We make visitor terminals for lobbies, clinics and hotels and sell them through dealers. The dealers now ask for a wheeled reception robot with a chest screen, which greets visitors, answers them by voice and touch, and leads them to a room. We plan for 1,000 a year.

1. It carries the 21.5 inch touch display that we already buy, upright: VESA 100, four M4 on a 100 mm square, lit area 268 x 476 mm. The whole lit area lies between 700 and 1,400 mm above the floor, for seated and standing visitors.
2. With its arms at rest it is at most 650 mm across in any direction, so that it passes 800 mm doors. It is at most 1,650 mm tall.
3. It weighs at most 60 kg.
4. It leads at 1 m/s on hard floors and short carpet indoors, and climbs 1:12 ramps.
5. It works eight hours on a charge, from a 24 V battery.
6. It docks by itself on our charger: two sprung contacts 60 mm apart, 87 mm above the floor, an infrared beacon midway between them, up to 8 A.
7. It has a head that turns and nods, and two arms that gesture and can point level. The hands carry nothing.
8. It stays upright when pushed with 50 N at 1.1 m height from any side, even with its wheels against an edge.
9. A 50 N push in any direction on a hand or on the head does no damage.
10. No gap at the neck lets in a child's finger, wherever the head is.
11. It stops before stairs and before people.
12. An emergency stop within reach of standing staff ends all movement.
13. A dealer changes the battery, an arm or the screen with hand tools.

We have our own assembly hall, a machine shop, sheet metal and welding, and a paint line. Regular suppliers do plastics, castings, extrusions, rubber, springs, circuit boards, cable sets and drives.

**Design reasoning**

**Being pushed**

The hardest needs pull against each other: a tall body with a screen at chest height, a base that passes a door, and a 50 N push at 1.1 m. I take a round base 556 mm across. Its rim needs no extra room to turn on the spot, and it leaves 122 mm on each side in an 800 mm door. I set a mass budget of 45 kg, but my piece-by-piece estimate comes to about 50 kg, so I size everything for 50 kg (490 N). I estimate the centre of mass at 459 mm high and 18 mm ahead of the wheel axle.

Two driven wheels on the middle line steer by their difference in speed. For the rest of the support I compare one castor front and rear with a pair at each end. With single castors equally far ahead the line from tyre to castor passes 129 mm from the centre of mass, which gives 490 x 0.129 / 1.1 = 57 N, not counting any lean of the body. With pairs the front diagonal is 173 mm away, or 77 N. I take four 50 mm castors, as near the rim as their swivel allows, and put the tyres on a 450 mm track.

**Keeping the tyres on the floor**

Six wheels on a rigid plate don't work on a ramp. At the foot of a 1:12 slope the front castors, 185 mm ahead, stand 15.4 mm up, so the middle of the base is lifted 7.7 mm and the tyres hang in the air. Each hub motor therefore sits on a swing arm that drops 11 mm and rises 4 mm. A spring presses it down with 53 N at 190 mm from the pivot. That is 53 x 190 / 135 = 75 N at the tyre, and with about 25 N of the drive's own weight it makes 100 N.

The pivot lies 135 mm ahead of the axle and only 41 mm above the floor, so each newton of braking takes 41/135 = 0.3 N off the tyre. With the pivot at axle height it would take 0.52 N. At a friction of 0.4 to 0.6 the pair brakes with 71 to 102 N, or 1.4 to 2.0 m/s2.

On the ramp, 41 N of slope, 25 N for 0.5 m/s2 and about 10 N of rolling drag ask (76 / 2) x 0.07 = 2.7 N m of each motor. The bought 5.5 inch hub motor is rated at 4 N m and runs at 984 degrees/s, which is 1.2 m/s.

All this hangs on one 6 mm steel plate, laser-cut. Its edge runs 1 to 3 mm inside the base's covers and backs the rim against bumps.

**Arms and a head that visitors pull on**

Each arm has one driven joint, at the shoulder, and a fixed bend at the elbow. I consider a driven elbow. A second servo of 450 g at 266 mm adds 1.2 N m to the 2.8 N m that the arm already asks when level (1.1 kg at 0.26 m, both estimates). That uses up the shoulder servo's 4 N m rating. With the fixed elbow the arm swings 60 degrees up from rest, and the forearm goes from 37 to 97 degrees from plumb, past level.

A hand is a long lever, so no servo takes the push directly. A ball-detent coupling lets go at 8 N m, and then a steel pin in a curved slot stops the arm. I size the stops for 100 N, twice what is asked, because visitors jerk: 51 N m at 20 mm radius is 2,550 N, or 51 MPa of shear in the 8 mm pin. A sideways push passes through two 6 mm aluminium spines inside the arm. At the weakest section, through the forearm's elbow screw holes, 50 N gives 12.8 N m over 114 mm3, about 112 MPa, which is 70% of the 160 MPa that ASTM B209 sets as the least yield of 5052-H32.

The head has two smaller servos behind 3 N m couplings. In normal use I estimate 0.2 N m for turning and 0.4 N m for nodding, against 1.5 N m rated. The turn servo stands beside the neck and drives it by a toothed belt, because the servo on the axis would block the way for the head's cables. The spindle keeps a 14 mm bore for them. At 3 N m the belt pulls 3 / 0.0191 = 157 N.

A plain tube as a neck would open a gap when the head nods: an edge 70 mm from the axis moves 18 mm in 15 degrees. The collar is therefore a bowl centred on the nod axis, and the head's rim stays 1.5 to 4.5 mm from it.

**Skeleton and skin**

I could let the shells carry the screen, but then every seam carries load and the robot can't run with its covers off. Instead a welded frame of 20 mm square steel tube stands on the deck. It holds the shoulder beam, the computer and the screen bracket, which reaches out through an opening in the chest. The screen leans back 12 degrees.

The shells are injection-moulded ABS, 3 mm thick on the body and 2.5 mm on head and arms. Vacuum forming suits 1,000 a year too, but the front skirt alone has ten screw bosses, two hanging tabs and a speaker collar, all of which would have to be glued in. Moulding asks for draft, cored bosses and a split into halves. On base cover, skirt, torso and head these meet in lapped seams, so a little misfit doesn't show as an open slit.

Brackets are laser-cut and bent steel, while the neck yoke and the arm spines are aluminium. Bearing housings, shafts and spacers are turned, with both bearing seats in one bore. The clamps on the axles are sawn from flat bar. Motors, servos, couplings, castors, battery, lidar, computers and display are bought.

**Stopping in time**

The lidar looks out of a slot low in the base with 242 degrees of view. A sensor under the screen sees the floor 1,020 mm ahead of the front castors. From 1.2 m/s, a stop at 1.2 m/s2 with 0.2 s of reaction takes 840 mm. Backward there are only the low sensors, so the limit there is 0.4 m/s, where a stop with 0.1 s of reaction takes 107 mm of the 120 mm or more that they give. Down a 1:12 ramp only 71 - 41 = 30 N is left to brake, so the controller must limit it there to 0.9 and 0.3 m/s.

The stop button sits on the upper back, 1,125 mm high. It opens two relays in series and shorts the motor phases, while the computers stay on.

**Cables, building and service**

The supply and servo leads climb one rear post of the frame, and the network lead climbs the other. The motor leads have slack for the suspension. The rear skirt has its own plug pair behind the hatch.

Assembly runs upward: chassis with wheels, base covers, deck with boards, frame, shoulders, neck, skirts, arms, front torso shell, screen, rear torso shell, head shells. The battery comes last, from below. For service it comes out on its tray after four screws, with the robot on a stand. An arm needs three screws for its outer shell and four for its spine. The screen needs the rear torso shell off and then four M4.

**Verdicts**

- Screen: met. VESA 100, lit area from 777 to 1,243 mm.
- Size: met, 556 mm wide and deep, about 590 mm on the diagonal over a hand, which overhangs the base by some 30 mm, and 1,500 mm tall.
- Mass: met, 45 kg budgeted and about 50 kg estimated.
- Speed: met on hard floors, 1.2 m/s forward; short carpet is to be tested.
- Ramp: the torque is there. At the crest the tyres run out of their 4 mm of rise, and the robot rocks onto them and one pair of castors. To be tested; if it rocks too hard, the swing arms need 232 / 24 = 10 mm of rise on the wider base asked for below.
- Eight hours: 65 W x 8 h = 520 Wh from 630 Wh. The 65 W is an estimate without the wheel brakes asked for below, which draw current while the robot drives; to be tested. The 110 Wh left allow them 14 W, and less as the pack ages, so their draw is to be worked out and the battery enlarged if it falls short.
- Dock: contact spacing, height and beacon position met; docking and the contacts' heating at 8 A to be tested.
- Gestures: met. The head turns 45 and nods 15 degrees each way, and the forearms rise to 97 degrees from plumb, where level is 90.
- Push: met by calculation for a push that builds up slowly. A sudden one also sets the body swinging, and at so thin a margin that is to be tested. The worst case is forward with the castors against an edge: the body leans 3.4 degrees before the tyres lift, and (167 - 27) mm x 490 N / 1,100 mm = 62 N, or about 59 N with both arms raised. A hard shove of 100 N does tip it. The base and castors must spread toward 650 mm, with low ballast to bring it toward 60 kg and stronger tyre springs: at both limits the lean costs only 27 x 185 / 232 = 22 mm, and (167 + 47 - 22) mm x 588 N / 1,100 mm = 103 N, or about 99 N with both arms raised. That leaves no margin, so this too is to be tested. Neither this nor my other changes are in the model below; all but the stand hold up its release.
- Hand and head: met by calculation at 50 N for joints and spines, except the neck belt, whose 157 N is still to be checked against its maker's limit; the shells are to be tested. At 100 N on the crown the small nod bearing is at about its static limit.
- Neck gap: met, 4.5 mm at most, where the smallest child's finger probe of IEC 61032 measures 5.6 mm.
- Stairs and people: to be tested, but missed for people behind, whom the low sensors see only 45 mm from the rim, while the stop takes 107 mm. The two low beams also meet the floor 220 mm apart, and a foot fits between them. The rear skirt needs sensors that see people sooner and across its whole width; their places, wiring and board inputs are to be worked out.
- Emergency stop: within reach at 1,125 mm (ISO 13850 gives 0.6 to 1.7 m), but missed on a ramp, where the shorted motors only slow it to a creep, as there is no holding brake. On the level the wheels stop, but a raised arm may sink, as the shoulders have no brake either; to be tested. The hub motors need spring-applied brakes that staff can release by hand to roll the robot away, and the shoulders need brakes too if the arms sink. The wheel brakes' room at the hub, their hand release and their switching by the stop button are to be worked out.
- Service: met with hand tools, but for the battery the robot must also be lifted onto a stand. Each dealer gets a stand from us that lifts the robot, up to 60 kg with its ballast, by a crank and keeps it upright.
- Moulds: not costed.

One more weak spot: a door sill that stops the castors dead at full speed can throw the robot over. The controller must therefore take every sill on its map forward and at 0.5 m/s at most: that can lift the centre of mass 13 mm, and tipping takes over 20 mm. A sill missing from the map stays a risk. The wider base must withstand one at full speed in a test, if need be with full speed cut to 1 m/s.

design.py (build123d, millimetres) builds the pieces and their assembly, and ends with product, the parts list, where each made piece names the folder of its shop programs. Part 1 of 4:

FILE: design.py
"""Wheeled reception robot with a 21.5 inch chest screen. It faces -y."""

from bisect import bisect
from collections import defaultdict
from contextlib import contextmanager
from functools import cache
from itertools import accumulate
from math import copysign, cos, hypot, pi, radians, sin, tan

from build123d import *


# ---- Sizes of the outside ----

WALL, THIN = 3, 2.5  # large and small mouldings
SEAM = 0.2  # each shell stops this far short of its parting
LAP, LAP_PLAY = 3, 0.2  # a tongue of half the wall reaches behind each seam
SKIRT_GAP, COVER_PLAY = 1, 0.5  # between the skirts and in the base covers' lap: each half is seated by its own screws
COVE, RIB_COVE = WALL / 2, WALL / 4  # inside corners between walls, and at the roots of ribs and bosses
GATE_FLAT, SHUT_OFF = 0.6, 3  # room for a gate's vestige; the lean at which a mould's halves shut on each other
BOND = 0.15  # glue line
CLEAR = {2.2: 2.4, 2.5: 2.9, 2.9: 3.4, 3: 3.4, 4: 4.5, 5: 5.5, 6: 6.6}  # ISO 273 holes
SHELL_HOLE = {3: 3.8, 4: 5.2}  # the laps line the shells up; these take up the scatter of mouldings and weldment
PILOT = {2.2: 1.7, 2.9: 2.3, 3: 4, 4: 5.6}  # for tapping screws and for M3 and M4 heat-set inserts
BOSS = {2.9: (5.7, 7), 3: (7.4, 4.2), 4: (10, 9)}  # outside, depth of the straight hole
INSERT_L = 8  # M4
CLINCH_HOLE = {3: 4.2, 4: 5.4, 5: 6.4}

BASE_R, PAN_R, PAN_Z, CREASE_Z, SHELF_Z, RISER_Z = 278, 266, 36, 69, 112, 132
RISER_R, BASE_OPEN_R = 271, 228
RISER_NOSE, RISER_SWEEP = (70, -165), 29  # back wall of the slot: 242 degrees of view
LIDAR_WELL, LIDAR_Y = (134, 86), -215
BASE_SCREWS = [(s * x, y) for x, y in ((75, -244), (232, -104), (238, 88), (122, 222)) for s in (-1, 1)]
WINDOW, WINDOW_Z, WINDOW_ANGLES = (29, 7), 53, (-45, 0, 45)
WINDOW_GATE_Z = WINDOW_Z + WINDOW[1] / 2 - GATE_FLAT  # a flat on the low window's upper edge takes its gate; the bond fills the gap
REAR_WINDOW_ANGLES = (160, 200)  # beside the charging contacts
RANGE_ANGLES = WINDOW_ANGLES + REAR_WINDOW_ANGLES
CHARGE_BLOCK, CHARGE_Y = (100, 20, 34), 274
CHASSIS_Z, CHASSIS_T, CHASSIS_R = 64, 6, 272  # it spans from wheel to wheel, and its edge backs the rim against bumps
FLOOR = CHASSIS_Z + CHASSIS_T

# Upright bodies: height, half width, depth in front, depth behind
SKIRT = ((133, 271, 272, 271), (218, 243, 253, 243), (300, 219, 238, 217), (435, 196, 218, 187),
         (563, 177, 200, 163), (700, 156, 171, 133), (790, 131, 141, 108))
TORSO = ((790.5, 131, 141, 108), (870, 129, 130, 108), (980, 136, 118, 112), (1080, 150, 106, 113),
         (1170, 166, 92, 110), (1272, 170, 86, 112))
SHOULDER_DOME = 105
STRIP_LINE = ((0, 743), (46, 723), (73, 688), (101, 608), (118, 512), (131, 418), (140, 326),
              (143, 265), (135, 234), (114, 220), (80, 217), (0, 216))  # y, z
STRIP_W, STRIP_LAP = 11, 6
PANEL_FOOT = STRIP_LINE[-1][1] + STRIP_W / 2 + SEAM + GATE_FLAT  # a flat on the side panel's lower edge takes its gate
STRIP_BACK, FINGER, FINGER_PLAY, FINGER_Z = WALL + 3.5, (8, 6), 0.4, range(265, 700, 60)
GRILLE_Z, GRILLE_PITCH, GRILLE_RINGS, GRILLE_HOLE = 563, 8, (1, 6, 12, 18, 24, 30, 36, 36), 3.2
SPEAKER_Y, SPEAKER_D, SPEAKER_DEPTH, SPEAKER_HOLES = -172, 130, 50, 98
SPEAKER_COLLAR, SPEAKER_GASKET = (121.4, 118.2), (128, 114)  # outside, inside: they join the cone to the whole grille
SONAR_Y, SONAR_Z, SONAR_OVAL, SONAR_EYE, SONAR_PITCH = -212, 435, (54, 25), 16, 24
SONAR_HOLES, SONAR_BOARD_Y = 74, -200
FLOOR_EYE_Y, FLOOR_EYE_Z, FLOOR_EYE_D = -158, 729, 22
FLOOR_EYE_DIP, FLOOR_EYE_FLAT = 35, 7.2  # it looks at the floor 1020 ahead of the front castors; a flat keeps it upright
HATCH, HATCH_Z, HATCH_LEDGE = (170, 220), 360, 16
FAN_Y, FAN_Z, FAN_HOLES, FAN_DUCT, VENT_HOLE = 146, 550, 50, (60, 56.8), 5  # 60 mm fan
POWER_Y, POWER_Z = 141, 640
STOP_Y, STOP_Z, STOP_HOLE = 108, 1125, 22.3  # IEC 60947-5-1 hole
SKIRT_FRONT_FIX = [(s * x, y, z) for x, y, z in ((105, -205, 236), (35, -145, 656)) for s in (-1, 1)]
TAB, TAB_SLOT = 14, 2  # a level and an upright tab hang the front skirt in slots before it is screwed
SKIRT_REAR_FIX = [(s * x, y, z) for x, y, z in ((105, 205, 186), (45, 110, 684)) for s in (-1, 1)]
RAIL_X, RAIL_Y = 100, 52
TORSO_FRONT_FIX = [(s * RAIL_X, -RAIL_Y, z) for z in (870, 1060) for s in (-1, 1)]
TORSO_REAR_FIX = [(s * x, RAIL_Y, z) for x, z in ((92, 830), (RAIL_X, 1042)) for s in (-1, 1)]
TORSO_TIES = [(s * 110, 0, 1228) for s in (-1, 1)]  # screws from one half into the other
RIB, RIB_TIP, RIB_H, WEB_TIP = 1.8, 1.4, 8, 1.2
SKIRT_RIBS, TORSO_RIBS = ((250, 345, 490, 645, 770), (228, 495, 605, 750)), ((830, 1130), (930, 1000, 1075))  # front, rear
CHEST, CHEST_Z = (150, 166), 1000

SCREEN_AT, SCREEN_TILT = (0, -168, 1010), 12
SCREEN, SCREEN_R, SCREEN_RISE, LIT = (324, 538), 14, 10, (270, 478)
SCREEN_DEPTH, BEZEL_BOSS, PANEL_DEPTH = 30, 16, 14
SCREEN_NECK, SCREEN_NECK_DEPTH = (145, 148), 42
SCREEN_SCREWS = [(x, SCREEN_RISE + y) for x in (-151, 151) for y in (-240, -80, 80, 240)]
CAMERA_Y, CAMERA_D, MIC_Y, MIC_PITCH, MIC_COUNT = 268, 8, 255, 35, 6
CAMERA_PORT = CAMERA_D + 0.4
CAMERA_HOLES, MIC_HOLES, MIC_DEPTH = 30, (-102, -35, 35, 102), 7
MIC_SEAL, MIC_COLLAR, DISPLAY_PAD_D, DISPLAY_PADS = (13, 6), (11, 7), 12, (240, 420)

HEAD_Z, HEAD = 1400, (93, 117, 100, 112, 102)  # half width, down, up, front, back
EAR_Z, EARS = 1397, (101.5, 84, 86, 68, 72)
FACE, FACE_Y, FACE_Z = (150, 171), -78, 1384
EYE, EYE_NOTCH, EYE_X, EYE_Z, MOUTH, MOUTH_Z = (25, 17), 6, 33, 1404, (32, 15), 1333
WINDOW_EDGE = 0.5  # radius that blunts the face window's hidden edge
FACE_LEDGE, LENS_T, LENS_LIFT, LENS_PLAY = 5, 1.8, 2.4, 0.4
NECK_PORT = (60, 51, 55)  # degrees from plumb at the nod axis, to the side, front and back: 1.5 to 4.5 clear of the collar
HEAD_TONGUE = ((1, 1.003), (0.986, 0.984))  # its inner and outer face at root and tip, as shares of the rim's
CHEEK_Y = 42
HEAD_FRONT_FIX = [(x, -CHEEK_Y - 2, z) for x, z in ((-80, 1396), (80, 1396), (0, 1477))]
HEAD_REAR_FIX = [(x, CHEEK_Y, z) for x in (-53, 53) for z in (1362, 1422)]
NOD_Z, COLLAR_R, COLLAR_BALL, COLLAR_Z = 1340, 30, 70, (1258, 1319)
COLLAR_RIM = 66.3  # an upright land takes the gate

SHOULDER_Z, UPPER_ARM, UPPER_ANGLE, FORE_ANGLE, ELBOW_D = 1127, 266, 17, 37, 38
# Limbs: place along the limb, half width, height toward the body, height outward
UPPER = ((-52, 53, 12, 27), (65, 50, 13, 44), (190, 42, 11, 39), (304, 35, 10, 25))
FORE = ((-28, 28, 13, 9), (60, 32, 16, 12), (170, 38, 21, 19), (266, 29, 19, 18))
UPPER_PARTING, FORE_PARTING = (186, 12), (211, -5)  # from the robot's middle at the joint, and the slant
ROOT = ((140, 46, 46), (156, 46.4, 50), (174, 46.9, 60), (190, 47.4, 76), (206, 48, 100))  # x, radius, reach down the arm
ROOT_HOLE_R = 50
CREST_R, CREST_Z, CREST_SLOPE = 33, 219, 38  # the crescent lip over the elbow: radius, its tip from the robot's middle, its run-out
UPPER_SCREWS, SPINE_SCREW = [(115, -12), (115, 12), (215, 0)], (165, 0)  # the last holds the inner shell while the outer is off
FORE_SCREWS = [(85, 0), (155, 0), (225, 0)]
SPINE_T, SPINE_ROOT_W, SPINE_W, FORE_SPINE_W = 6, 48, 36, 28  # for a knock of 50 N on the hand from the side


SHOULDER_RANGE, TURN_RANGE, NOD_RANGE, OVERRUN, NOD_OVERRUN = (-20, 60), 45, 15, 5, 1
NECK_TOP, NECK_PIN_R = 1283, 21
COLLAR_SCREWS = [(-20, 0), (0, -20), (20, 0)]

# ---- Sizes of the inside, all ----

WHEEL_D, WHEEL_W, WHEEL_ROOM, AXLE_D, AXLE_FLAT, AXLE_L = 140, 45, 8, 16, 7, 70
TRACK = 450  # the tyres stand as far out as the pan allows: on their bump buffers they are the robot's feet to each side
AXLE_Z = WHEEL_D / 2
CASTERS = [(s * x, y) for x, y in ((94, -199), (140, 170)) for s in (-1, 1)]  # as near the rim as their swivel allows
CASTER_HOLES, CASTER_D, CASTER_TRAIL, CASTER_ROOM = 46, 50, 14, 82
CLAMP, CLAMP_HOLES, CAP_H, SEAT_H, CLAMP_GAP = (26, 50), (14, 34), 25, 20, 1  # its four M6 are tightened to 4 N m
CAP_Z, TONGUE_Z = AXLE_Z + AXLE_FLAT - CLAMP_GAP - CAP_H, AXLE_Z + AXLE_FLAT + SEAT_H
SWING_X, SWING_BAR, SWING_NOSE, SWING_RANGE = 176, (30, 20), 11, (-4.7, 1.7)  # the axle drops 11 and rises 4
PIVOT_Y, PIVOT_Z, PIVOT_D = -135, CAP_Z - SWING_BAR[1] / 2, 8  # low and far ahead: 1 N of braking takes only 0.3 N off the tyre
PIVOT_W, PIVOT_L, PIVOT_T, PIVOT_MIDDLE, PIVOT_HOLES = 44, 44, 4, -125, (14, 26)  # the pivot's bracket
BUSH_D, BUSH_BORE, BUSH_L, BUSH_FLANGE = 12, 8.1, 12, 2.7  # pressing in closes the bore by 0.06
TONGUE_W, TONGUE_T, ROD_SLOT, SPRING_SEAT = 42, 6, (21, 11.5), (37, 1.5)
SPRING_Y, SPRING_D, SPRING_WIRE, SPRING_L, ROD_D, ROD_L = 55, 36, 2.5, 36, 10, 47.5
SPRING_Z = TONGUE_Z + TONGUE_T - SPRING_SEAT[1]
BUFFER_D, DROOP_BUFFER_L, BUMP_BUFFER_L = 24, 10.6, 10
BATTERY, BATTERY_Y, STRAP_HOLES, TRAY_T, PAD_T = (134, 210, 84), 40, (166, 20), 2, 2
TRAY_EARS, TRAY_HOLES, PLUG_NOTCH = (184, 60), (166, 44), (30, 48)
LIDAR_Z, LIDAR_HOLES, LIDAR_FEET = 92, 56, (112, 30)
RANGE_Y, RANGE_HOLES, RANGE_DIP = -240, 28, 45  # the sensors behind the low windows see the floor 45 past the rim: a drop reads long, a foot short
CONTACT_X, CONTACT_Z, BLOCK_HOLES, DOCK_HOLES = 30, 87, (84, 262), 26
DECK_Z, DECK_T, DECK_R, POST_D, FOOT_BOLTS = 168, 2, 243, 20, 160
DECK = DECK_Z + DECK_T
HEM_R, HEM_DROP, HEM_SPACERS = 262, 30, 334
GROMMETS, GROMMET_HOLE = [(s * x, y) for x, y in ((114, 0), (110, -108), (114, 122)) for s in (-1, 1)], 26
# Cable ties pass through two holes that lie across the cable: its place, and its heading from x
CHASSIS_TIES, TIE_HOLES = ((50, -140, 0), (-50, -140, 0), (0, 215, 90)), (4.5, 9)
DECK_TIES, TIE_PITCH = ((140, 85, 135), (-140, 85, 45), (-104, -55, 90), (128, -55, 90), (-128, -55, 90)), 120
BOARD_LIFT, BOARD_T = 12, 1.6
CONTROL_BOARD, POWER_BOARD, POWER_BOARD_Y = (100, 80), (190, 100), 145
BRAKE_BOARD, BRAKE_AT = (60, 64), (170, -97)
DRIVER_X, DRIVER_HOLES, MOTION_Y, MOTION_HOLES = 178, (36, 110), -150, (144, 56)
TUBE, TUBE_WALL, POSTS, FOOT_T, FRAME_TOP = 20, 2, (150, 80), 4, 1077
WAIST_Z, AMPLIFIER_Y, AMPLIFIER_HOLES = 700, 76, 68
BRAIN_Z, BRAIN_HOLES = 840, (118, 94)
VESA, BRACKET_BOLTS, ACCESS_HOLE = 100, (945, 1022), 10  # VESA MIS-D 100
BEAM_X, BEAM_W, BEAM_T, BEAM_BOLTS = 130, 72, 5, (194, 44)
BRIDGE_Z, BRIDGE_T, BRIDGE_BOLT_Z = 1203, 3, 1182  # the bridge closes the beam's two ears to a box
SHOULDER_BEARING, NECK_BEARING, NOD_BEARING = (15, 28, 7, 19.2), (20, 32, 7, 23.8), (8, 16, 5, 10.6)  # 6902, 6804, 688
HOUSING_END, HOUSING_LIP, HOUSING_BOLT_R, SHOULDER_PIN_R = 180, 5, 31.5, 20
BARREL_D, FLANGE_D = 54, 72  # of the shoulder and neck housings
HOUSING_BOLTS, SPIGOT_D, SPIGOT_X, INNER_RACE = 5, 52, 121.5, 125  # the housing's spigot centres the servo mount
SPIGOT_PLAY = 0.1  # the coupling's elastomer insert takes the 0.05 of offset that this leaves
SERVO_X, MOUNT_D, MOUNT_FLOOR, MOUNT_FLANGE, MOUNT_WINDOW = 70, 58, 5, 6, (76, 118.5, 32, 5)  # window: from, to, width, corner
SHAFT, SHAFT_FLANGE, SHAFT_BOLT_R, SHAFT_CLIP = (96, 189.5), 9, 13.5, 117
COUPLING, COUPLING_SCREWS = (76, 110), (83, 103)
# The head's two safety couplings: diameter of each part, and how far it reaches from the flange's face
DETENT_PILOT, DETENT_FLANGE, DETENT_BODY, DETENT_COLLAR = (10, 2), (29, 5), (29, 11), (18, 18)
DETENT_BORE, DETENT_FLAT, DETENT_RACE, DETENT_GAP, DETENT_SCREW = 6, 2.5, 13, 0.5, 14
ELBOW, ELBOW_BOLT_R = (211.5, 234.5), 11
BIG_SERVO, BIG_SERVO_HOLES = (78, 43, 58, 21), [(u, v) for u in (-15, 15) for v in (-15, 15)]  # long, wide, deep, end to axis
SMALL_SERVO, SMALL_SERVO_HOLES = (46.5, 28.5, 34, 11.5), [(u, v) for u in (-6.5, 29.5) for v in (-10, 10)]
SERVO_PILOT = 12  # of the small servo
PULLEY_TEETH, BELT_PITCH, BELT_L, BELT_Z, BELT_TAKE_UP = 40, 3, 225, 1190, 3  # HTD 3M
BELT_CENTRES = (BELT_L - PULLEY_TEETH * BELT_PITCH) / 2
SLIDER, SLIDER_X, SLIDER_T, SLIDER_SCREWS = (80, 29), 11, 2, ((-22, 0), (44, -17))  # the plate that slides with the turn servo
PULLEY_D = round(PULLEY_TEETH * BELT_PITCH / pi - 0.76, 1)
PULLEY_SEAT = 4  # the floor of the servo pulley's stepped bore, above the middle of the belt
NECK_LIP, SPINDLE, SPINDLE_BORE, YOKE_BOLT_R = 4, (1172, 1297), 14, 15.5
YOKE_X, CHEEK_X, HUB_BOLT_R, HUB_FLANGE, NOD_PIN_R = 32, 41, 10.5, 4.5, 23
FACE_BOARD, FACE_BOARD_Z, FACE_BOARD_HOLES, FACE_LIFT = (96, 96), 1370, [(x, v) for x in (-42, 42) for v in (-26, 14)], 30
EYE_CAMERA_Z, EYE_CAMERA_HOLES, MIC_BOARD = 1440, 26, (212, 12)
EYE_CAMERA_PORT = CAMERA_D + 2 * LENS_PLAY
VOICE, VOICE_AT = (56, 36, 7), (20, 160)
SHOULDER_PIN_D, SHOULDER_PIN_L, NECK_PIN_D, NOD_STOP = 8, 20, 6, (10, 8)  # stops for 100 N on a hand (51 N m) or on the head (10 N m turning, 16 nodding)
SLOT_PLAY, SLOT_DEPTH, PIN_GRIP, PIN_PLAY = 0.5, 5, 0.03, 0.1
FIT, SEAT_PLAY = 0.01, 0.03  # under a bearing's bore, h6; for retaining compound round the nod bearing


# ---- Ways of modelling ----

X, Y, Z = Vector(1, 0, 0), Vector(0, 1, 0), Vector(0, 0, 1)
UP, DOWN = (Align.CENTER, Align.CENTER, Align.MIN), (Align.CENTER, Align.CENTER, Align.MAX)
CUT = Mode.SUBTRACT
UPRIGHT = Plane((0, 0, 0), x_dir=Z, z_dir=Y)


def level(z):
    return Plane.XY.offset(z)


def across(y, z=0):
    """An upright plane at y that faces the front, with its origin at height z."""
    return Plane((0, y, z), x_dir=X, z_dir=-Y)


def corners(a, b):
    return [(i * a / 2, j * b / 2) for j in (-1, 1) for i in (-1, 1)]


def circle_of(count, radius, start=0):
    return [(radius * cos(radians(start + 360 * k / count)), radius * sin(radians(start + 360 * k / count))) for k in range(count)]


def on(points, z):
    return [(x, y, z) for x, y in points]


def peg(point, way, d, length, draft=0):
    """A round feature that starts at point with diameter d and widens by its draft."""
    plane = Plane(point, z_dir=way)
    if draft:
        return Solid.make_cone(d / 2, d / 2 + length * tan(radians(draft)), length, plane)
    return Solid.make_cylinder(d / 2, length, plane)


def holes(points, way, d, depth):
    """Feature: holes in the piece that is being built."""
    add([peg(p, way, d, depth) for p in points], mode=CUT)


def reach(solid, point, way):
    """How far it is from point to the solid's surface, going that way."""
    hits = [(p - Vector(point)).dot(way) for p, _ in solid.find_intersection_points(Axis(point, way))]
    return min(d for d in hits if d > 0)


def section(x, half, below, above, powers, mid=0, slope=0):
    """An oval across X. Power 2 is an ellipse, 3 is full; both halves lean in from mid by slope, the draft."""
    edges = []
    for high, power in zip((above, -below), powers):
        lean = min(slope * abs(high), 0.6 * half)
        turns = [k * pi / 200 for k in range(201)]
        rise = [sin(t) ** (2 / power) if 0 < k < 200 else 0 for k, t in enumerate(turns)]
        fine = [complex((half - lean * r) * copysign(abs(cos(t)) ** (2 / power), cos(t)), mid + high * r) for t, r in zip(turns, rise)]
        run = [0, *accumulate(abs(b - a) for a, b in zip(fine, fine[1:]))]
        spots = [(bisect(run, run[-1] * k / 12) - 1, run[-1] * k / 12) for k in range(1, 12)]
        points = [fine[0], *(fine[i] + (fine[i + 1] - fine[i]) * (s - run[i]) / (run[i + 1] - run[i]) for i, s in spots), fine[-1]]
        ways = [Vector(0, -lean, way * high).normalized() * (run[-1] / 12) for way in (1, -1)]
        edges.append(Edge.make_spline([(x, p.real, p.imag) for p in points], ways, parameters=list(range(13)), scale=False))
    return Wire(edges)


def body(rows, wall=0, domes=(0, 0), powers=(2, 2), full=2, parting=(0, 0), draft=1, count=30, at=Plane.XY):
    """A smooth loft along X through rows (x, half width, below, above), lying wall under the skin.
    domes: over what length each end closes; at an open end an inner body runs 1 further."""
    curve = Edge.make_spline([r[1:] for r in rows], parameters=[r[0] for r in rows]).geom_adaptor() if len(rows) > 2 else None
    size = lambda x: curve.Value(x).Coord() if curve else rows[0][1:]
    first = rows[0][0] + (domes[0] or -bool(wall))
    last = rows[-1][0] - (domes[1] or -bool(wall))
    shares = [0.05 + 0.95 * sin(k * pi / 400) for k in range(200)]
    closing = lambda depth: [((depth - wall) * (1 - f**full) ** (1 / full), f) for f in shares if depth]
    fine = [(first - d, f) for d, f in closing(domes[0])]
    fine += [(first + (last - first) * k / 200, 1) for k in range(201 if last > first else 1)]
    fine += [(last + d, f) for d, f in reversed(closing(domes[1]))]
    run = [0, *accumulate(hypot(b[0] - a[0], size(a[0])[0] * (b[1] - a[1])) for a, b in zip(fine, fine[1:]))]
    sections = []
    for k in range(count):
        s = run[-1] * k / (count - 1)
        i = min(bisect(run, s), len(run) - 1) - 1
        x, f = (a + (b - a) * (s - run[i]) / (run[i + 1] - run[i]) for a, b in zip(fine[i], fine[i + 1]))
        sizes = [f * (v - wall * hypot(1, ahead - v)) for v, ahead in zip(size(x), size(x + 1))]
        steep = min((run[i + 1] - run[i]) / (fine[i + 1][0] - fine[i][0]), 4)
        sections.append(at * section(x, *sizes, powers, parting_at(parting, x), tan(radians(draft)) * steep))
    return Solid.make_loft(sections)


def parting_at(parting, x):
    return parting[0] + x * tan(radians(parting[1]))


def parting_plane(parting):
    return Plane((0, 0, parting[0]), x_dir=X.rotate(Axis.Y, -parting[1]), z_dir=Z.rotate(Axis.Y, -parting[1]))


def keep_half(plane, side, gap=2 * SEAM):
    """Feature: keeps the half shell on that side of the parting; a wider gap comes off the far half."""
    split(bisect_by=plane.offset(gap - SEAM if side > 0 else -SEAM), keep=Keep.TOP if side > 0 else Keep.BOTTOM)


def rims(shell, plane):
    return [face for face in shell.faces().filter_by(plane) if abs(plane.to_local_coords(face.center()).Z) < 0.01]


def cove(shell, plane, radius):
    """Feature: rounds the root of all that stands on the shell's face in that plane."""
    floor = max(rims(shell, plane), key=lambda face: face.area)
    fillet([edge for root in floor.inner_wires() for edge in root.edges()], radius)


def tongue(shell, plane, within):
    """Feature: the shell's rim in that plane runs on along its normal, where it lies within that body."""
    add([solid for rim in rims(shell, plane) for solid in (Solid.extrude(rim, plane.z_dir * LAP) & within).solids()])


def rebate(plane, within, gap=2 * SEAM):
    """Feature: room for the tongue that starts from that plane."""
    add(within.split(plane.offset(LAP + gap), Keep.BOTTOM), mode=CUT)


def lap(shell, skin, wall, side, play=LAP_PLAY, gap=2 * SEAM):
    """Feature: along the upright seam, the front shell's tongue or the rear shell's rebate."""
    if side < 0:
        tongue(shell, UPRIGHT.offset(-SEAM), skin((wall + play) / 2))
    else:
        rebate(UPRIGHT.offset(-SEAM), skin((wall - play) / 2), gap)


def web(a, b, way, depth):
    """A drafted rib whose tip runs from a to b, and which thickens along way."""
    a, b = Vector(a), Vector(b)
    plane = Plane((a + b) / 2, x_dir=b - a, z_dir=way)
    grown = [(plane.offset(d), 2 * d * tan(radians(0.6))) for d in (0, depth)]
    return Solid.make_loft([Wire.make_rect((b - a).length + more, WEB_TIP + more, where) for where, more in grown], ruled=True)


def bosses(skin, wall, points, way, screw):
    """Feature: screw bosses that run from points to the wall, cored all the way."""
    outside, straight = BOSS[screw]
    for p in points:
        length = reach(skin(wall), p, way)
        add(peg(p, way, outside, length + 15, 0.6) & skin(wall / 2))
        add(peg(p, way, PILOT[screw], min(straight, length)), mode=CUT)
        if length > straight + 3:
            add(peg(Vector(p) + way * straight, way, PILOT[screw], length - straight - 2, -0.5), mode=CUT)


def ribs(skin, heights, way):
    """Feature: level ribs across the middle of a shell."""
    for z in heights:
        half, profiles = 0.6 * reach(skin(WALL), (0, 1, z), X), []
        for x in (half * k / 4 for k in range(-4, 5)):
            wall = Vector(x, 0, z) + way * reach(skin(WALL), (x, 0, z), way)
            root, tip = wall + way * WALL / 2, wall - way * RIB_H
            profiles.append(Wire.make_polygon([root + Z * RIB / 2, root - Z * RIB / 2, tip - Z * RIB_TIP / 2, tip + Z * RIB_TIP / 2]))
        add(Solid.make_loft(profiles))


def well_rooms(points, way, screw, more=0):
    """The pockets in which screw heads sink to a floor at points."""
    return [peg(Vector(p) + way * (THIN - more), way, 2 * screw + 1.4 + 2 * more, 80, 1) for p in points]


def wells(skin, wall, points, way, screw):
    """Feature: screw wells, open to the outside."""
    add([peg(p, way, 2 * screw + 5, 75, 1) & skin(wall / 2) for p in points])
    add(well_rooms(points, way, screw), mode=CUT)
    holes([Vector(p) - way for p in points], way, SHELL_HOLE[screw], THIN + 2)


def seat_room(y, z, size, more=0):
    """An oval or round recess with an upright floor at y, open to the nearer side."""
    way, (wide, high) = copysign(1, y), (v + 2 * more for v in size)
    with BuildPart() as room:
        with BuildSketch(across(y - way * more, z)):
            SlotOverall(wide, high) if wide > high else Circle(high / 2)
        extrude(amount=20, dir=Y * way, taper=-8)
    return room.part


def seat(skin, y, z, size):
    """Feature: a recessed seat for a sensor or a button."""
    add(seat_room(y, z, size, THIN) & skin(WALL / 2))
    add(seat_room(y, z, size), mode=CUT)


def opening(y, z, size, radius, more=0, draft=1):
    """A rounded prism through the skin near y, which widens outward by its draft."""
    with BuildPart() as prism:
        for out in (-60, 60):
            grow = more + out * tan(radians(draft))
            with BuildSketch(across(y + out * copysign(1, y), z)):
                RectangleRounded(size[0] + 2 * grow, size[1] + 2 * grow, radius + grow)
        loft(ruled=True)
    return prism.part


# ---- Base covers ----


def riser_outline(radius, inset=0):
    """The part of the base that lies behind the lidar's view."""
    x, y = RISER_NOSE[0], RISER_NOSE[1] + inset
    far = y + (300 - x) * tan(radians(RISER_SWEEP)) + inset * 0.15
    with BuildSketch() as outline:
        Polygon((-x, y), (x, y), (300, far), (300, 300), (-300, 300), (-300, far), align=None)
        Circle(radius, mode=Mode.INTERSECT)
        fillet([v for v in outline.vertices() if v.Y < -1], 12 - min(inset, WALL))
    return outline.sketch


def wheel_ports(z):
    """The ways for both tyres through a level wall whose face nearest the axle is at z."""
    with BuildSketch() as ports, Locations(both_sides([(TRACK / 2, 0)])):
        RectangleRounded(WHEEL_W + WHEEL_ROOM, round(2 * ((WHEEL_D / 2 + WHEEL_ROOM) ** 2 - (z - AXLE_Z) ** 2) ** 0.5), 8)
    return ports.sketch


@cache
def base_skin(wall=0, draft=1.5):
    low, lean = CREASE_Z - bool(wall), (SHELF_Z - CREASE_Z) * tan(radians(draft))
    with BuildPart() as skin:
        with BuildSketch(Plane.YZ) as profile:
            Polygon((0, low), (BASE_R - wall, low), (BASE_R - lean - wall, SHELF_Z - wall), (0, SHELF_Z - wall), align=None)
            corner = profile.vertices().group_by(Axis.Y)[-1].sort_by(Axis.X)[-1]
            if wall < WALL:
                fillet(corner, WALL + COVE - wall)
            else:
                chamfer(corner, 1.2)
        revolve(axis=Axis.Z)
        extrude(level(SHELF_Z - 8) * riser_outline(RISER_R - wall, wall), RISER_Z - SHELF_Z + 8 - wall, taper=draft)
        if wall == 0:
            cove(skin, level(SHELF_Z), COVE)
        if wall == WALL:
            fillet(skin.edges().group_by(Axis.Z)[-1], COVE)
    return skin.part.solid()


def charge_notch(more=0):
    with BuildPart() as notch:
        with BuildSketch(across(CHARGE_Y - 15, CREASE_Z - 5)):
            Trapezoid(CHARGE_BLOCK[0] + 6 + 2 * more, CHARGE_BLOCK[2] + 7 + more, 90 - SHUT_OFF, align=(Align.CENTER, Align.MIN))
        extrude(amount=-70)
    return notch.part


@cache
def base_cover():
    with BuildPart() as cover:
        add(base_skin())
        add(base_skin(WALL), mode=CUT)
        bosses(base_skin, WALL, on(BASE_SCREWS, FLOOR), Z, 4)
        for z in (SHELF_Z, RISER_Z):
            cove(cover, level(z - WALL), RIB_COVE)
        for foot in map(Vector, on(BASE_SCREWS, FLOOR)):  # gussets take a bump from the rim straight to each screw
            out = Vector(foot.X, foot.Y).normalized()
            add(web(foot + out * 4, foot + out * 30, Z, RISER_Z - FLOOR) & base_skin(WALL / 2))
        extrude(level(RISER_Z) * (riser_outline(BASE_OPEN_R, 13) + wheel_ports(RISER_Z - WALL)), -WALL, mode=CUT)
        with BuildSketch(level(SHELF_Z)), Locations((0, LIDAR_Y)):
            RectangleRounded(*LIDAR_WELL, 4)
        extrude(amount=-WALL, mode=CUT)
        add(charge_notch(), mode=CUT)
    return cover.part


@cache
def pan_skin(wall=0):
    top = CREASE_Z - 2 * SEAM + bool(wall)
    slope = (BASE_R - PAN_R) / (CREASE_Z - PAN_Z)
    rim = lambda z: (PAN_R + (z - PAN_Z) * slope - wall * hypot(1, slope), z)
    with BuildPart() as skin:
        with BuildSketch(Plane.YZ) as profile:
            edge = [rim(top)] if wall else [rim(top - THIN), (rim(top - THIN)[0], top)]  # an upright land takes the gate
            Polygon((0, PAN_Z + wall), rim(PAN_Z + wall), *edge, (0, top), align=None)
            fillet(profile.vertices().group_by(Axis.Y)[0].sort_by(Axis.X)[-1], 6 - wall)
        revolve(axis=Axis.Z)
    return skin.part.solid()


def window_prism(more=0):
    """A low window's seat. Its ends flare so that one slide draws all those of a pan."""
    radius = PAN_R + (BASE_R - PAN_R) * (WINDOW_Z - PAN_Z) / (CREASE_Z - PAN_Z)
    with BuildPart() as prism:
        for out in (-7, 7):
            with BuildSketch(across(-radius - out, WINDOW_Z)):
                RectangleRounded(WINDOW[0] + 2 * more + 2 * out * tan(radians(WINDOW_ANGLES[2] + 2)), WINDOW[1] + 2 * more + out / 15, 1.5)
        loft(ruled=True)
    return prism.part


@cache
def base_pan():
    with BuildPart() as pan:
        add(pan_skin())
        add(pan_skin(WALL), mode=CUT)
        holes([(0, 0, 0)], Z, 2 * BASE_OPEN_R, CREASE_Z)
        holes(on(CASTERS, 0), Z, CASTER_ROOM, CREASE_Z)
        with BuildSketch():
            add(wheel_ports(PAN_Z + WALL))
            with Locations(both_sides([(SWING_X, PIVOT_MIDDLE)])):
                RectangleRounded(PIVOT_W + 12, PIVOT_L + 10, 3)
        extrude(amount=CREASE_Z, mode=CUT)
        wells(pan_skin, WALL, on(BASE_SCREWS, CHASSIS_Z), -Z, 4)
        add([window_prism().rotate(Axis.Z, a) for a in RANGE_ANGLES], mode=CUT)
    return pan.part


def half_of(whole, side, lapped=None):
    with BuildPart() as half:
        add(whole)
        keep_half(UPRIGHT, side)
        if lapped:
            lap(half, lapped, WALL, side, COVER_PLAY)
    return half.part


def make_front_base_cover():
    return half_of(base_cover(), -1, base_skin)


def make_rear_base_cover():
    return half_of(base_cover(), 1, base_skin)


def make_front_base_pan():
    return half_of(base_pan(), -1)


def make_rear_base_pan():
    return half_of(base_pan(), 1)


def make_low_window():
    with BuildPart() as window:
        add(window_prism(-0.08) & pan_skin(0.2))
        add(pan_skin(THIN), mode=CUT)
        split(bisect_by=level(WINDOW_GATE_Z), keep=Keep.BOTTOM)
    return window.part


# ---- Skirt ----


@cache
def skirt_skin(wall=0):
    return body(SKIRT, wall, draft=0.6, count=16, at=UPRIGHT)


@cache
def drop(more):
    """A prism across the skirt: the seam strip's middle line, grown by more."""
    points = [(0, y, z) for y, z in STRIP_LINE] + [(0, -y, z) for y, z in STRIP_LINE[-2:0:-1]]
    line = Edge.make_spline(points, periodic=True)
    stretches = [[k % 72 / 72 for k in range(first, first + 13)] for first in range(5, 72, 12)]
    outline = Wire([Edge.make_spline([line @ t + X.cross(line % t) * more for t in s], [line % s[0], line % s[-1]], scale=False)
                    for s in stretches])
    return Solid.make_loft([Pos(x, 0, 0) * outline for x in (-BASE_R, BASE_R)], ruled=True)


def grille(y, z, rings, d):
    """Feature: rings of holes through the skirt."""
    spots = [p for k, count in enumerate(rings) for p in circle_of(count, k * GRILLE_PITCH, 90)]
    holes([(u, y, z + v) for u, v in spots], Y * copysign(1, y), d, 50)


def duct(y, z, size):
    """Feature: a collar whose rim is at y, and which runs to the skirt's wall round a grille."""
    way = Y * copysign(1, y)
    add((peg((0, y, z), way, size[0], 40, 0.6) - peg((0, y, z), way, size[1], 40, -0.6)) & skirt_skin(WALL / 2))


FRONT_SEATS = [(SONAR_Y, SONAR_Z, SONAR_OVAL), (FLOOR_EYE_Y, FLOOR_EYE_Z, (FLOOR_EYE_D + 1,) * 2)]
POWER_SEAT, STOP_SEAT = (POWER_Y, POWER_Z, (24, 24)), (STOP_Y, STOP_Z, (48, 48))
SPEAKER_FIX = [(u, SPEAKER_Y, GRILLE_Z + v) for u, v in corners(SPEAKER_HOLES, SPEAKER_HOLES)]
SONAR_FIX = [(s * SONAR_HOLES / 2, SONAR_BOARD_Y, SONAR_Z) for s in (-1, 1)]
GATE_NOTCH = (24, 150, HATCH_Z + HATCH[1] / 2 - HATCH_LEDGE)  # left in the hatch's ledge where the sprue is drilled off
FAN_FIX = [(u, FAN_Y, FAN_Z + v) for u, v in corners(FAN_HOLES, FAN_HOLES)]
SKIRT_TABS = [(Vector(0, y, z + up), way) for (_, y, z), up, way in zip(SKIRT_FRONT_FIX[::2], (0, 12), (X, Z))]
WAIST = level(SKIRT[-1][0])


def strip_fingers(way):
    """Feature: notched ribs that take the tip of the seam strip's flange, so that the two skirts trap each side panel."""
    wide, long = FINGER
    for z in FINGER_Z:
        edge = Z * z + way * reach(drop(STRIP_W / 2 + STRIP_LAP), Z * z, way)
        half = reach(skirt_skin(STRIP_BACK), edge, X) - FINGER_PLAY
        for out in (X, -X):
            corner = edge + out * half + way * 2 * FINGER_PLAY
            mouth = corner - way * (long + 1) - out  # a lead-in
            notch = Solid.extrude(Face(Wire.make_polygon([p - Z * 3 for p in (corner, mouth, mouth + out * 40, corner + out * 40)])), Z * 6)
            add((web(corner - way * long - out * wide, corner - way * long + out * 20, way, 70) - notch) & skirt_skin(WALL / 2))


def skirt_half(side):
    with BuildPart() as shell:
        add(skirt_skin())
        add(skirt_skin(WALL), mode=CUT)
        keep_half(UPRIGHT, side, SKIRT_GAP)
        add(drop(STRIP_W / 2 + SEAM), mode=CUT)
        lap(shell, skirt_skin, WALL, side, gap=SKIRT_GAP)
        tongue(shell, WAIST, torso_skin((WALL + LAP_PLAY) / 2))
        strip_fingers(Y * side)
    return shell.part


def make_front_skirt():
    with BuildPart() as shell:
        add(skirt_half(-1))
        add([web(p + Y * 8 - way * TAB / 2, p + Y * 8 + way * TAB / 2, -Y, 60) & skirt_skin(WALL / 2) for p, way in SKIRT_TABS])
        for place in FRONT_SEATS:
            seat(skirt_skin, *place)
        holes([(s * SONAR_PITCH / 2, SONAR_BOARD_Y, SONAR_Z) for s in (-1, 1)], -Y, SONAR_EYE + 0.5, 20)
        add(peg((0, FLOOR_EYE_Y + 5, FLOOR_EYE_Z), -Y, 16.3, 10).split(level(FLOOR_EYE_Z + FLOOR_EYE_FLAT + 0.15), Keep.BOTTOM), mode=CUT)
        bosses(skirt_skin, WALL, SKIRT_FRONT_FIX, -Y, 4)
        bosses(skirt_skin, WALL, SPEAKER_FIX + SONAR_FIX, -Y, 2.9)
        ribs(skirt_skin, SKIRT_RIBS[0], -Y)
        duct(SPEAKER_Y - PAD_T, GRILLE_Z, SPEAKER_COLLAR)
        grille(SPEAKER_Y, GRILLE_Z, GRILLE_RINGS, GRILLE_HOLE)
    return shell.part


def hatch_prism(more=0, draft=1):
    return opening(195, HATCH_Z, HATCH, 24, more, draft)


@cache
def hatch_seats():
    """Where the hatch's two screws bear, on the skin."""
    heights = [HATCH_Z + s * (HATCH[1] / 2 - 9) for s in (-1, 1)]
    return [Vector(0, round(reach(skirt_skin(), (0, 0, z), Y), 1), z) for z in heights]


def make_rear_skirt():
    with BuildPart() as shell:
        add(skirt_half(1))
        add((hatch_prism(3) & skirt_skin(WALL / 2)) - skirt_skin(WALL + 2.2))
        add(hatch_prism() - skirt_skin(WALL + 0.1), mode=CUT)
        add(hatch_prism(-HATCH_LEDGE, -1), mode=CUT)
        add([peg(p - Y * 12, Y, 8, 12, 1) & skirt_skin(WALL + 1.2) for p in hatch_seats()])
        holes(hatch_seats(), -Y, PILOT[3], 14)
        holes([GATE_NOTCH], Y, 16, 60)
        seat(skirt_skin, *POWER_SEAT)
        holes([(0, POWER_Y - 5, POWER_Z)], Y, 16.3, 10)
        wells(skirt_skin, WALL, SKIRT_REAR_FIX, Y, 4)
        bosses(skirt_skin, WALL, FAN_FIX, Y, 2.9)
        ribs(skirt_skin, SKIRT_RIBS[1], Y)
        duct(FAN_Y, FAN_Z, FAN_DUCT)
        grille(FAN_Y, FAN_Z, GRILLE_RINGS[:4], VENT_HOLE)
    return shell.part


def make_service_hatch():
    with BuildPart() as hatch:
        add(hatch_prism(-2 * SEAM) & skirt_skin())
        add([peg(p, -Y, 9, 8, 3) for p in hatch_seats()])
        add(skirt_skin(WALL), mode=CUT)
        holes(hatch_seats(), Y, 10, 5)
        holes(hatch_seats(), -Y, CLEAR[3], 10)
        with BuildSketch(across(100, HATCH_Z - 50)), GridLocations(44, 9, 2, 6):
            SlotOverall(38, 3.5)  # air inlet
        extrude(amount=-200, mode=CUT)
    return hatch.part


def flank(outer, inner, wide, narrow=None):
    """A layer of the skirt's +x side between two depths, inside one drop and outside another."""
    layer = (skirt_skin(outer) - skirt_skin(inner)) & drop(wide).split(Plane.YZ)
    return layer if narrow is None else layer - drop(narrow)


@cache
def make_side_panel_left():
    with BuildPart() as panel:
        add(flank(0, WALL, -STRIP_W / 2 - SEAM))
        split(bisect_by=level(PANEL_FOOT))
    return panel.part


@cache
def make_seam_strip_left():
    """A T in section: the dark land shows, the flange lies behind the panel and the skirt."""
    with BuildPart() as strip:
        add(flank(0.6, WALL + 1, STRIP_W / 2, -STRIP_W / 2))
        add(flank(WALL + BOND, STRIP_BACK, STRIP_W / 2 + STRIP_LAP, -STRIP_W / 2 - STRIP_LAP))
    return strip.part


def mirrored(piece):
    with BuildPart() as other:
        add(piece)
        mirror(about=Plane.YZ, mode=Mode.REPLACE)
    return other.part


def make_side_panel_right():
    return mirrored(make_side_panel_left())


def make_seam_strip_right():
    return mirrored(make_seam_strip_left())


# ---- Torso and screen ----


@cache
def torso_skin(wall=0):
    return body(TORSO, wall, (0, SHOULDER_DOME), at=UPRIGHT)


def torso_ports(more=0):
    """The ways for both arm roots and the neck."""
    return [peg((-200, 0, SHOULDER_Z), X, 2 * (ROOT_HOLE_R + more), 400), peg((0, 0, 1230), Z, 2 * (COLLAR_R + 1.5 + more), 70)]


def chest_prism(more=0):
    return opening(-110, CHEST_Z, CHEST, 8, more, -1)


def torso_half(side):
    with BuildPart() as shell:
        add(torso_skin())
        add(torso_skin(WALL), mode=CUT)
        keep_half(UPRIGHT, side)
        add(torso_ports(), mode=CUT)
        rebate(WAIST, torso_skin((WALL - LAP_PLAY) / 2))
        lap(shell, torso_skin, WALL, side)
    return shell.part


def make_front_torso():
    with BuildPart() as shell:
        add(torso_half(-1))
        add(chest_prism(), mode=CUT)
        bosses(torso_skin, WALL, TORSO_FRONT_FIX + TORSO_TIES, -Y, 4)
        ribs(torso_skin, TORSO_RIBS[0], -Y)
    return shell.part


def make_rear_torso():
    with BuildPart() as shell:
        add(torso_half(1))
        seat(torso_skin, *STOP_SEAT)
        holes([(0, STOP_Y - 5, STOP_Z)], Y, STOP_HOLE, 10)
        wells(torso_skin, WALL, TORSO_REAR_FIX + TORSO_TIES, Y, 4)
        ribs(torso_skin, TORSO_RIBS[1], Y)
    return shell.part


@cache
def screen_skin(wall=0):
    """The screen's housing; the glass is at z = 0, the middle of the lit area at the origin."""
    with BuildPart() as skin:
        with BuildSketch(), Locations((0, SCREEN_RISE)):
            RectangleRounded(SCREEN[0] - 2 * wall, SCREEN[1] - 2 * wall, SCREEN_R - wall)
        extrude(amount=SCREEN_DEPTH - wall, dir=-Z, taper=2)
        fillet(skin.edges().group_by(Axis.Z)[0], 5 - wall)
        with BuildSketch(level(wall - SCREEN_DEPTH)):
            RectangleRounded(SCREEN_NECK[0] - 2 * wall, SCREEN_NECK[1] - 2 * wall, 8 - wall)
        extrude(amount=SCREEN_NECK_DEPTH + 2 * wall, dir=-Z, taper=1.5)
        cove(skin, level(wall - SCREEN_DEPTH), COVE + wall)
    return skin.part.solid()

def make_screen_back():
    with BuildPart() as back:
        add(screen_skin())
        add(screen_skin(WALL), mode=CUT)
        wells(screen_skin, WALL, on(SCREEN_SCREWS, -BEZEL_BOSS), -Z, 3)
        with BuildSketch(level(WALL - SCREEN_DEPTH)), GridLocations(SCREEN_NECK[0] + 35, 0, 2, 1):
            Rectangle(RIB, LIT[1])
        extrude(amount=RIB_H, taper=1.5)
        rests = on(corners(*DISPLAY_PADS), -PANEL_DEPTH - PAD_T)  # they press foam pads onto the display's back
        add([peg(p, -Z, 10, SCREEN_DEPTH - PANEL_DEPTH - PAD_T - 2, 1) for p in rests])
        cove(back, level(WALL - SCREEN_DEPTH), RIB_COVE)
        add([peg(p, -Z, 7, SCREEN_DEPTH - PANEL_DEPTH - PAD_T - WALL, -1) for p in rests], mode=CUT)
    return back.part


MIC_X = [(k - (MIC_COUNT - 1) / 2) * MIC_PITCH for k in range(MIC_COUNT)]
MIC_FIX = [(x, MIC_Y) for x in MIC_HOLES]
CAMERA_FIX = [(s * CAMERA_HOLES / 2, CAMERA_Y) for s in (-1, 1)]


def make_screen_bezel():
    rim = WALL + 0.3
    with BuildPart() as bezel:
        with BuildSketch():
            with Locations((0, SCREEN_RISE)):
                RectangleRounded(SCREEN[0] - 2 * rim, SCREEN[1] - 2 * rim, SCREEN_R - rim)
            Rectangle(*LIT, mode=CUT)
        extrude(amount=-WALL)
        for points, depth, screw in ((SCREEN_SCREWS, BEZEL_BOSS, 3), (MIC_FIX + CAMERA_FIX, MIC_DEPTH, 2.2)):
            add([peg(p, Z, PILOT[screw] + 3, depth - WALL, 1) for p in on(points, -depth)])
            holes(on(points, -depth), Z, PILOT[screw], 5.5)
        add([peg(p, Z, PILOT[3], BEZEL_BOSS - WALL - 5.5, -1) for p in on(SCREEN_SCREWS, 5.5 - BEZEL_BOSS)], mode=CUT)
        with BuildSketch(level(-WALL)), Locations([(x, MIC_Y) for x in MIC_X]):  # collars for the microphones' seals
            Circle(MIC_COLLAR[0] / 2)
            Circle(MIC_COLLAR[1] / 2, mode=CUT)
        extrude(amount=WALL + PAD_T - MIC_DEPTH)
        holes([(x, MIC_Y, 0) for x in MIC_X], -Z, 2.5, WALL)
        holes([(0, CAMERA_Y, 0)], -Z, CAMERA_PORT, WALL)
    return bezel.part


# ---- Head ----


def ovoid(z, sizes, wall, powers, full):
    half, down, up, front, back = sizes
    rows = ((-front, half, down, up), (back, half, down, up))
    return body(rows, wall, (front, back), powers, full, draft=0, at=Plane((0, 0, z), x_dir=Y, z_dir=Z))


@cache
def head_skin(wall=0):
    return ovoid(HEAD_Z, HEAD, wall, (2.8, 2.6), 2.5)


@cache
def ear_skin(wall=0):
    return ovoid(EAR_Z, EARS, wall, (3, 2.5), 2.4)


def face_prism(more=0, draft=1.5):
    middle = 12  # the face is widest above its middle
    grown = [(FACE_Y - out, more + out * tan(radians(draft))) for out in (-40, 60)]
    outlines = [section(y, FACE[0] / 2 + g, FACE[1] / 2 + middle + g, FACE[1] / 2 - middle + g, (2.9, 2.9), middle) for y, g in grown]
    return Solid.make_loft([Plane((0, 0, FACE_Z), x_dir=Y, z_dir=Z) * o for o in outlines], ruled=True)


@cache
def skull(wall=0):
    return head_skin(wall) + ear_skin(wall)


def neck_port(more=0):
    """An oval cone from the middle of the nod axis: the head's rim follows the collar's ball as it nods."""
    side, front, back = (tan(radians(angle)) for angle in NECK_PORT)
    return Solid.make_loft([UPRIGHT * section(NOD_Z - d, d * side + more, d * front + more, d * back + more, (2, 2)) for d in (70, 25)], ruled=True)


def head_half(side):
    with BuildPart() as shell:
        add([head_skin(), ear_skin()])
        add([head_skin(THIN), ear_skin(THIN)], mode=CUT)
        keep_half(UPRIGHT, side)
        add(neck_port(), mode=CUT)
    return shell.part


def head_tongue(shell):
    """Feature: the head has no draft of its own at the seam, so both faces of its tongue taper."""
    rim, middle = rims(shell, UPRIGHT.offset(-SEAM))[0].outer_wire(), (0, -SEAM, HEAD_Z)
    inner, outer = (Solid.make_loft([rim.scale(root, middle), rim.scale(tip, middle).translate(Y * LAP)], ruled=True)
                    for root, tip in HEAD_TONGUE)
    add(inner & outer)


def make_front_head():
    with BuildPart() as shell:
        add(head_half(-1))
        head_tongue(shell)
        add((face_prism(2) & head_skin(THIN / 2)) - head_skin(THIN + 1.6))
        add(face_prism() - head_skin(2 + BOND), mode=CUT)  # rebate for the window
        add(face_prism(-FACE_LEDGE, -1.5), mode=CUT)
        bosses(head_skin, THIN, HEAD_FRONT_FIX, -Y, 3)
    return shell.part


def make_rear_head():
    with BuildPart() as shell:
        add(head_half(1))
        lap(shell, skull, THIN, 1)
        wells(head_skin, THIN, HEAD_REAR_FIX, Y, 3)
    return shell.part


LENS_Y = -CHEEK_Y - FACE_LIFT - BOARD_T - LENS_LIFT  # the back of the lens's plate


def light_boxes(more=0):
    """Two arched eyes and a mouth as prisms from the lens's plate out through the face, with 1 degree of draft."""
    face_y, tip = -105, 4
    with BuildSketch() as eye:
        half, rise = (size / 2 - tip for size in EYE)
        Polygon((-half, -rise), (0, EYE_NOTCH - rise), (half, -rise), (0, rise), align=None)
    with BuildSketch() as mouth:
        with BuildLine():
            lip = Line((tip - MOUTH[0] / 2, MOUTH[1] / 2 - tip), (MOUTH[0] / 2 - tip, MOUTH[1] / 2 - tip))
            ThreePointArc(lip @ 1, (0, tip - MOUTH[1] / 2), lip @ 0)
        make_face()
    grown = [(y, tip + more + (y - face_y) * tan(radians(1))) for y in (LENS_Y, face_y - 15)]
    return [Solid.make_loft([Pos(x, 0, 0) * (across(y, z) * shape.wire().offset_2d(by)) for y, by in grown], ruled=True)
            for shape, x, z in ((eye, -EYE_X, EYE_Z), (eye, EYE_X, EYE_Z), (mouth, 0, MOUTH_Z))]


def make_face_window():
    """It is opaque: eyes, mouth and camera each have an opening."""
    with BuildPart() as window:
        add(face_prism(-SEAM) & head_skin())
        add(head_skin(2), mode=CUT)
        rim = window.faces().filter_by(lambda face: abs(face.normal_at().Y) < 0.1)
        fillet([face.edges().sort_by(SortBy.LENGTH)[-2:].sort_by(Axis.Y)[-1] for face in rim], WINDOW_EDGE)
        add(light_boxes(LENS_PLAY), mode=CUT)
        holes([(0, FACE_Y, EYE_CAMERA_Z)], -Y, EYE_CAMERA_PORT, 40)
    return window.part


def make_face_lens():
    """Diffusing red PC: each hollow box mixes the light of its LEDs and ends flush with the face."""
    feet = [(x, LENS_Y + LENS_LIFT, z) for x, z in shifted(FACE_BOARD_HOLES, y=FACE_BOARD_Z)]
    with BuildPart() as lens:
        with BuildSketch(across(LENS_Y, FACE_BOARD_Z)) as plate:
            half = [(18, -48), (48, -32), (48, 46)]
            Polygon(*half, *((-x, z) for x, z in reversed(half)), align=None)
            fillet(plate.vertices(), 6)
        extrude(amount=LENS_T)
        add([box & head_skin(LENS_PLAY / 2) for box in light_boxes()])
        add([peg(p, -Y, CLEAR[3] + 2 * LENS_T, LENS_LIFT, 1) for p in feet])
        for y in (LENS_Y, LENS_Y - LENS_T):
            cove(lens, across(y), LENS_T / 2)
        for box in light_boxes(-LENS_T):
            room = (box & head_skin(LENS_T + LENS_PLAY / 2)).solid()
            add(room.fillet(LENS_T / 2, room.edges().filter_by(lambda edge: edge.bounding_box().max.Y < LENS_Y - LENS_T)), mode=CUT)
        holes(feet, -Y, CLEAR[3], LENS_LIFT + LENS_T)
    return lens.part


def stop_slot(z, radius, middle, sweep, width, depth):
    """Feature: the curved slot in which a stop pin runs."""
    with BuildSketch(level(z)) as slot:
        SlotArc(Edge.make_circle(radius, start_angle=middle - sweep / 2, end_angle=middle + sweep / 2), width)
    extrude(slot.sketch, -depth, dir=Z, mode=CUT)


def make_neck_collar():
    """A bowl about the nod axis fills the head's opening at every angle; its stem hides the neck housing, on which its web lies."""
    inner, draft = COLLAR_R - THIN, 0.3
    with BuildPart() as collar:
        with BuildSketch(Plane.YZ) as profile:
            with Locations((0, NOD_Z)):
                Circle(COLLAR_BALL)
                Circle(COLLAR_BALL - THIN, mode=CUT)
            with Locations((COLLAR_R - 1, COLLAR_Z[1])):
                Rectangle(COLLAR_RIM - COLLAR_R + 1, COLLAR_BALL, align=(Align.MIN, Align.MAX), mode=Mode.INTERSECT)
            throat = NOD_Z - ((COLLAR_BALL - THIN / 2) ** 2 - COLLAR_R**2) ** 0.5
            Polygon((14, NECK_TOP), (inner, NECK_TOP), (inner + draft, COLLAR_Z[0]), (COLLAR_R - draft, COLLAR_Z[0]), (COLLAR_R, throat),
                    (COLLAR_R - draft, NECK_TOP + THIN), (14, NECK_TOP + THIN), align=None)
            for corner, radius in (((COLLAR_R, throat - THIN), THIN / 2), ((COLLAR_R, throat + THIN), THIN / 2),
                                   ((inner, NECK_TOP), 2 * EDGE)):  # the last clears the housing's chamfer
                fillet(profile.vertices().sort_by_distance(corner)[0], radius)
        revolve(axis=Axis.Z)
        holes(on(COLLAR_SCREWS, NECK_TOP), Z, CLEAR[3], THIN)
        stop_slot(NECK_TOP + THIN, NECK_PIN_R, 90, 2 * (TURN_RANGE + OVERRUN), NECK_PIN_D + 2, THIN)
    return collar.part


# ---- Arms: x runs down the limb from its joint, z outward from the robot's middle; both sides share them ----


@cache
def upper_skin(wall=0):
    return body(UPPER, wall, (54, 40), (2.2, 2.4), parting=UPPER_PARTING, draft=1.5)


@cache
def fore_skin(wall=0):
    return body(FORE, wall, (28, 75), (2.3, 2.3), parting=FORE_PARTING, draft=1.5, count=36)


@cache
def root_skin(wall=0):
    """The arm's root: round where it enters the torso, flowing into the armpit."""
    rows = [(z + bool(wall) * (k - 2) / 4, radius - wall, radius - wall, down - wall * (1 + k * k / 20)) for k, (z, radius, down) in enumerate(ROOT)]
    return Solid.make_loft([Plane((0, 0, 0), x_dir=Z, z_dir=X) * section(*row, (2, 2)) for row in rows])


def spine_points(points, parting, side):
    """Where screws meet a face of the spine, which lies in the parting."""
    return [Vector(x, y, parting_at(parting, x) + side * SPINE_T / 2 / cos(radians(parting[1]))) for x, y in points]


def arm_posts(skin, parting, points, side):
    """Feature: posts that clamp the spine; wells in the inner shell, bosses in the outer."""
    for p in spine_points(points, parting, side):
        post = peg(p - Z * side * 2, Z * side, 6 if side > 0 else 10.6, 60, 0.6) & skin(THIN / 2)
        add(post.split(parting_plane(parting).offset(side * SPINE_T / 2), Keep.TOP if side > 0 else Keep.BOTTOM))
        if side > 0:
            add(peg(p - Z, Z, PILOT[2.9] + 0.1, min(reach(skin(THIN), p, Z) + 1, 20), -0.5), mode=CUT)
        else:
            add([*well_rooms([p], -Z, 2.9), peg(p + Z * 2, -Z, CLEAR[2.9], 6)], mode=CUT)


def make_upper_arm_outer():
    with BuildPart() as shell:
        add(upper_skin())
        add(upper_skin(THIN), mode=CUT)
        keep_half(parting_plane(UPPER_PARTING), 1)
        arm_posts(upper_skin, UPPER_PARTING, UPPER_SCREWS, 1)
    return shell.part


def elbow_crest():
    """A lip round the top of the elbow, whose ends run out into the shell."""
    foot = Vector(UPPER_ARM, 0, CREST_Z - 2)
    wall = peg(foot, Z, 2 * CREST_R + RIB_TIP, 17, 3) - peg(foot, Z, 2 * CREST_R - RIB_TIP, 17, -1)
    return wall.split(Plane((UPPER_ARM - CREST_R, 0, CREST_Z), z_dir=Z.rotate(Axis.Y, -CREST_SLOPE)))


def spine_screw(depth):
    """A point on the axis of the inner shell's own screw, which stands square to the spine; depth: from the spine's inner face."""
    normal = parting_plane(UPPER_PARTING).z_dir
    return spine_points([SPINE_SCREW], UPPER_PARTING, -1)[0] - Z * (THIN / 2 / normal.Z) + normal * (THIN / 2 + depth)


def spine_well(more=0):
    """The pocket for that screw's head; its floor is parallel to the spine."""
    floor = parting_plane(UPPER_PARTING).offset(more - SPINE_T / 2 - THIN)
    return peg(spine_screw(-2 * THIN) + Z * 10, -Z, 8.6 + 2 * more, 60, 1).split(floor, Keep.BOTTOM)


def make_upper_arm_inner():
    below = lambda solid, gap: solid.split(parting_plane(UPPER_PARTING).offset(-gap), Keep.BOTTOM)
    with BuildPart() as shell:
        limb, root = below(upper_skin(), SEAM), below(root_skin(), SEAM)
        add([limb, root])
        fillet(new_edges(limb, root, combined=shell.part), THIN / 2)
        add(elbow_crest())
        add(upper_skin(THIN), mode=CUT)
        add(root_skin(THIN), mode=CUT)
        holes([(UPPER_ARM, 0, 200)], Z, ELBOW_D + 0.6, 60)
        arm_posts(upper_skin, UPPER_PARTING, UPPER_SCREWS, -1)
        add(spine_well(THIN) & upper_skin(THIN / 2))
        add([spine_well(), peg(spine_screw(-THIN / 2) - Z * THIN, Z, SHELL_HOLE[3], 2 * THIN)], mode=CUT)
    return shell.part


def make_forearm_outer():
    with BuildPart() as shell:
        add(fore_skin())
        add(fore_skin(THIN), mode=CUT)
        keep_half(parting_plane(FORE_PARTING), 1)
        holes([(0, 0, 200)], Z, ELBOW_D + 0.6, 60)
        arm_posts(fore_skin, FORE_PARTING, FORE_SCREWS, 1)
    return shell.part


def make_forearm_inner():
    with BuildPart() as shell:
        add(fore_skin())
        add(fore_skin(THIN), mode=CUT)
        keep_half(parting_plane(FORE_PARTING), -1)
        arm_posts(fore_skin, FORE_PARTING, FORE_SCREWS, -1)
    return shell.part


# ---- Sheet metal ----


def channel(half, floor, tips):
    return [(-half, tips), (-half, floor), (half, floor), (half, tips)]


def hat(half, top, feet, toes):
    return [(-toes, feet), *channel(half, top, feet), (toes, feet)]


def flanged(floor, front, rear):
    """A plate 2 thick whose flanges reach 10 past a front and a rear screw."""
    a, b = ([(y - copysign(1, y), z + copysign(10, z - floor)), (y - copysign(1, y), floor)] for _, y, z in (front, rear))
    return a + b[::-1]


def slanted(parting, z):
    """Where a limb's parting reaches z."""
    return ((z - parting[0]) / tan(radians(parting[1])), z)


UPPER_FLATS, FORE_FLAT = (SHAFT[1] + SPINE_T / 2, ELBOW[1] + SPINE_T / 2), ELBOW[0] - SPINE_T / 2
BATTERY_TOP, EAR_X = CHASSIS_Z + BATTERY[2], BEAM_X - BEAM_T
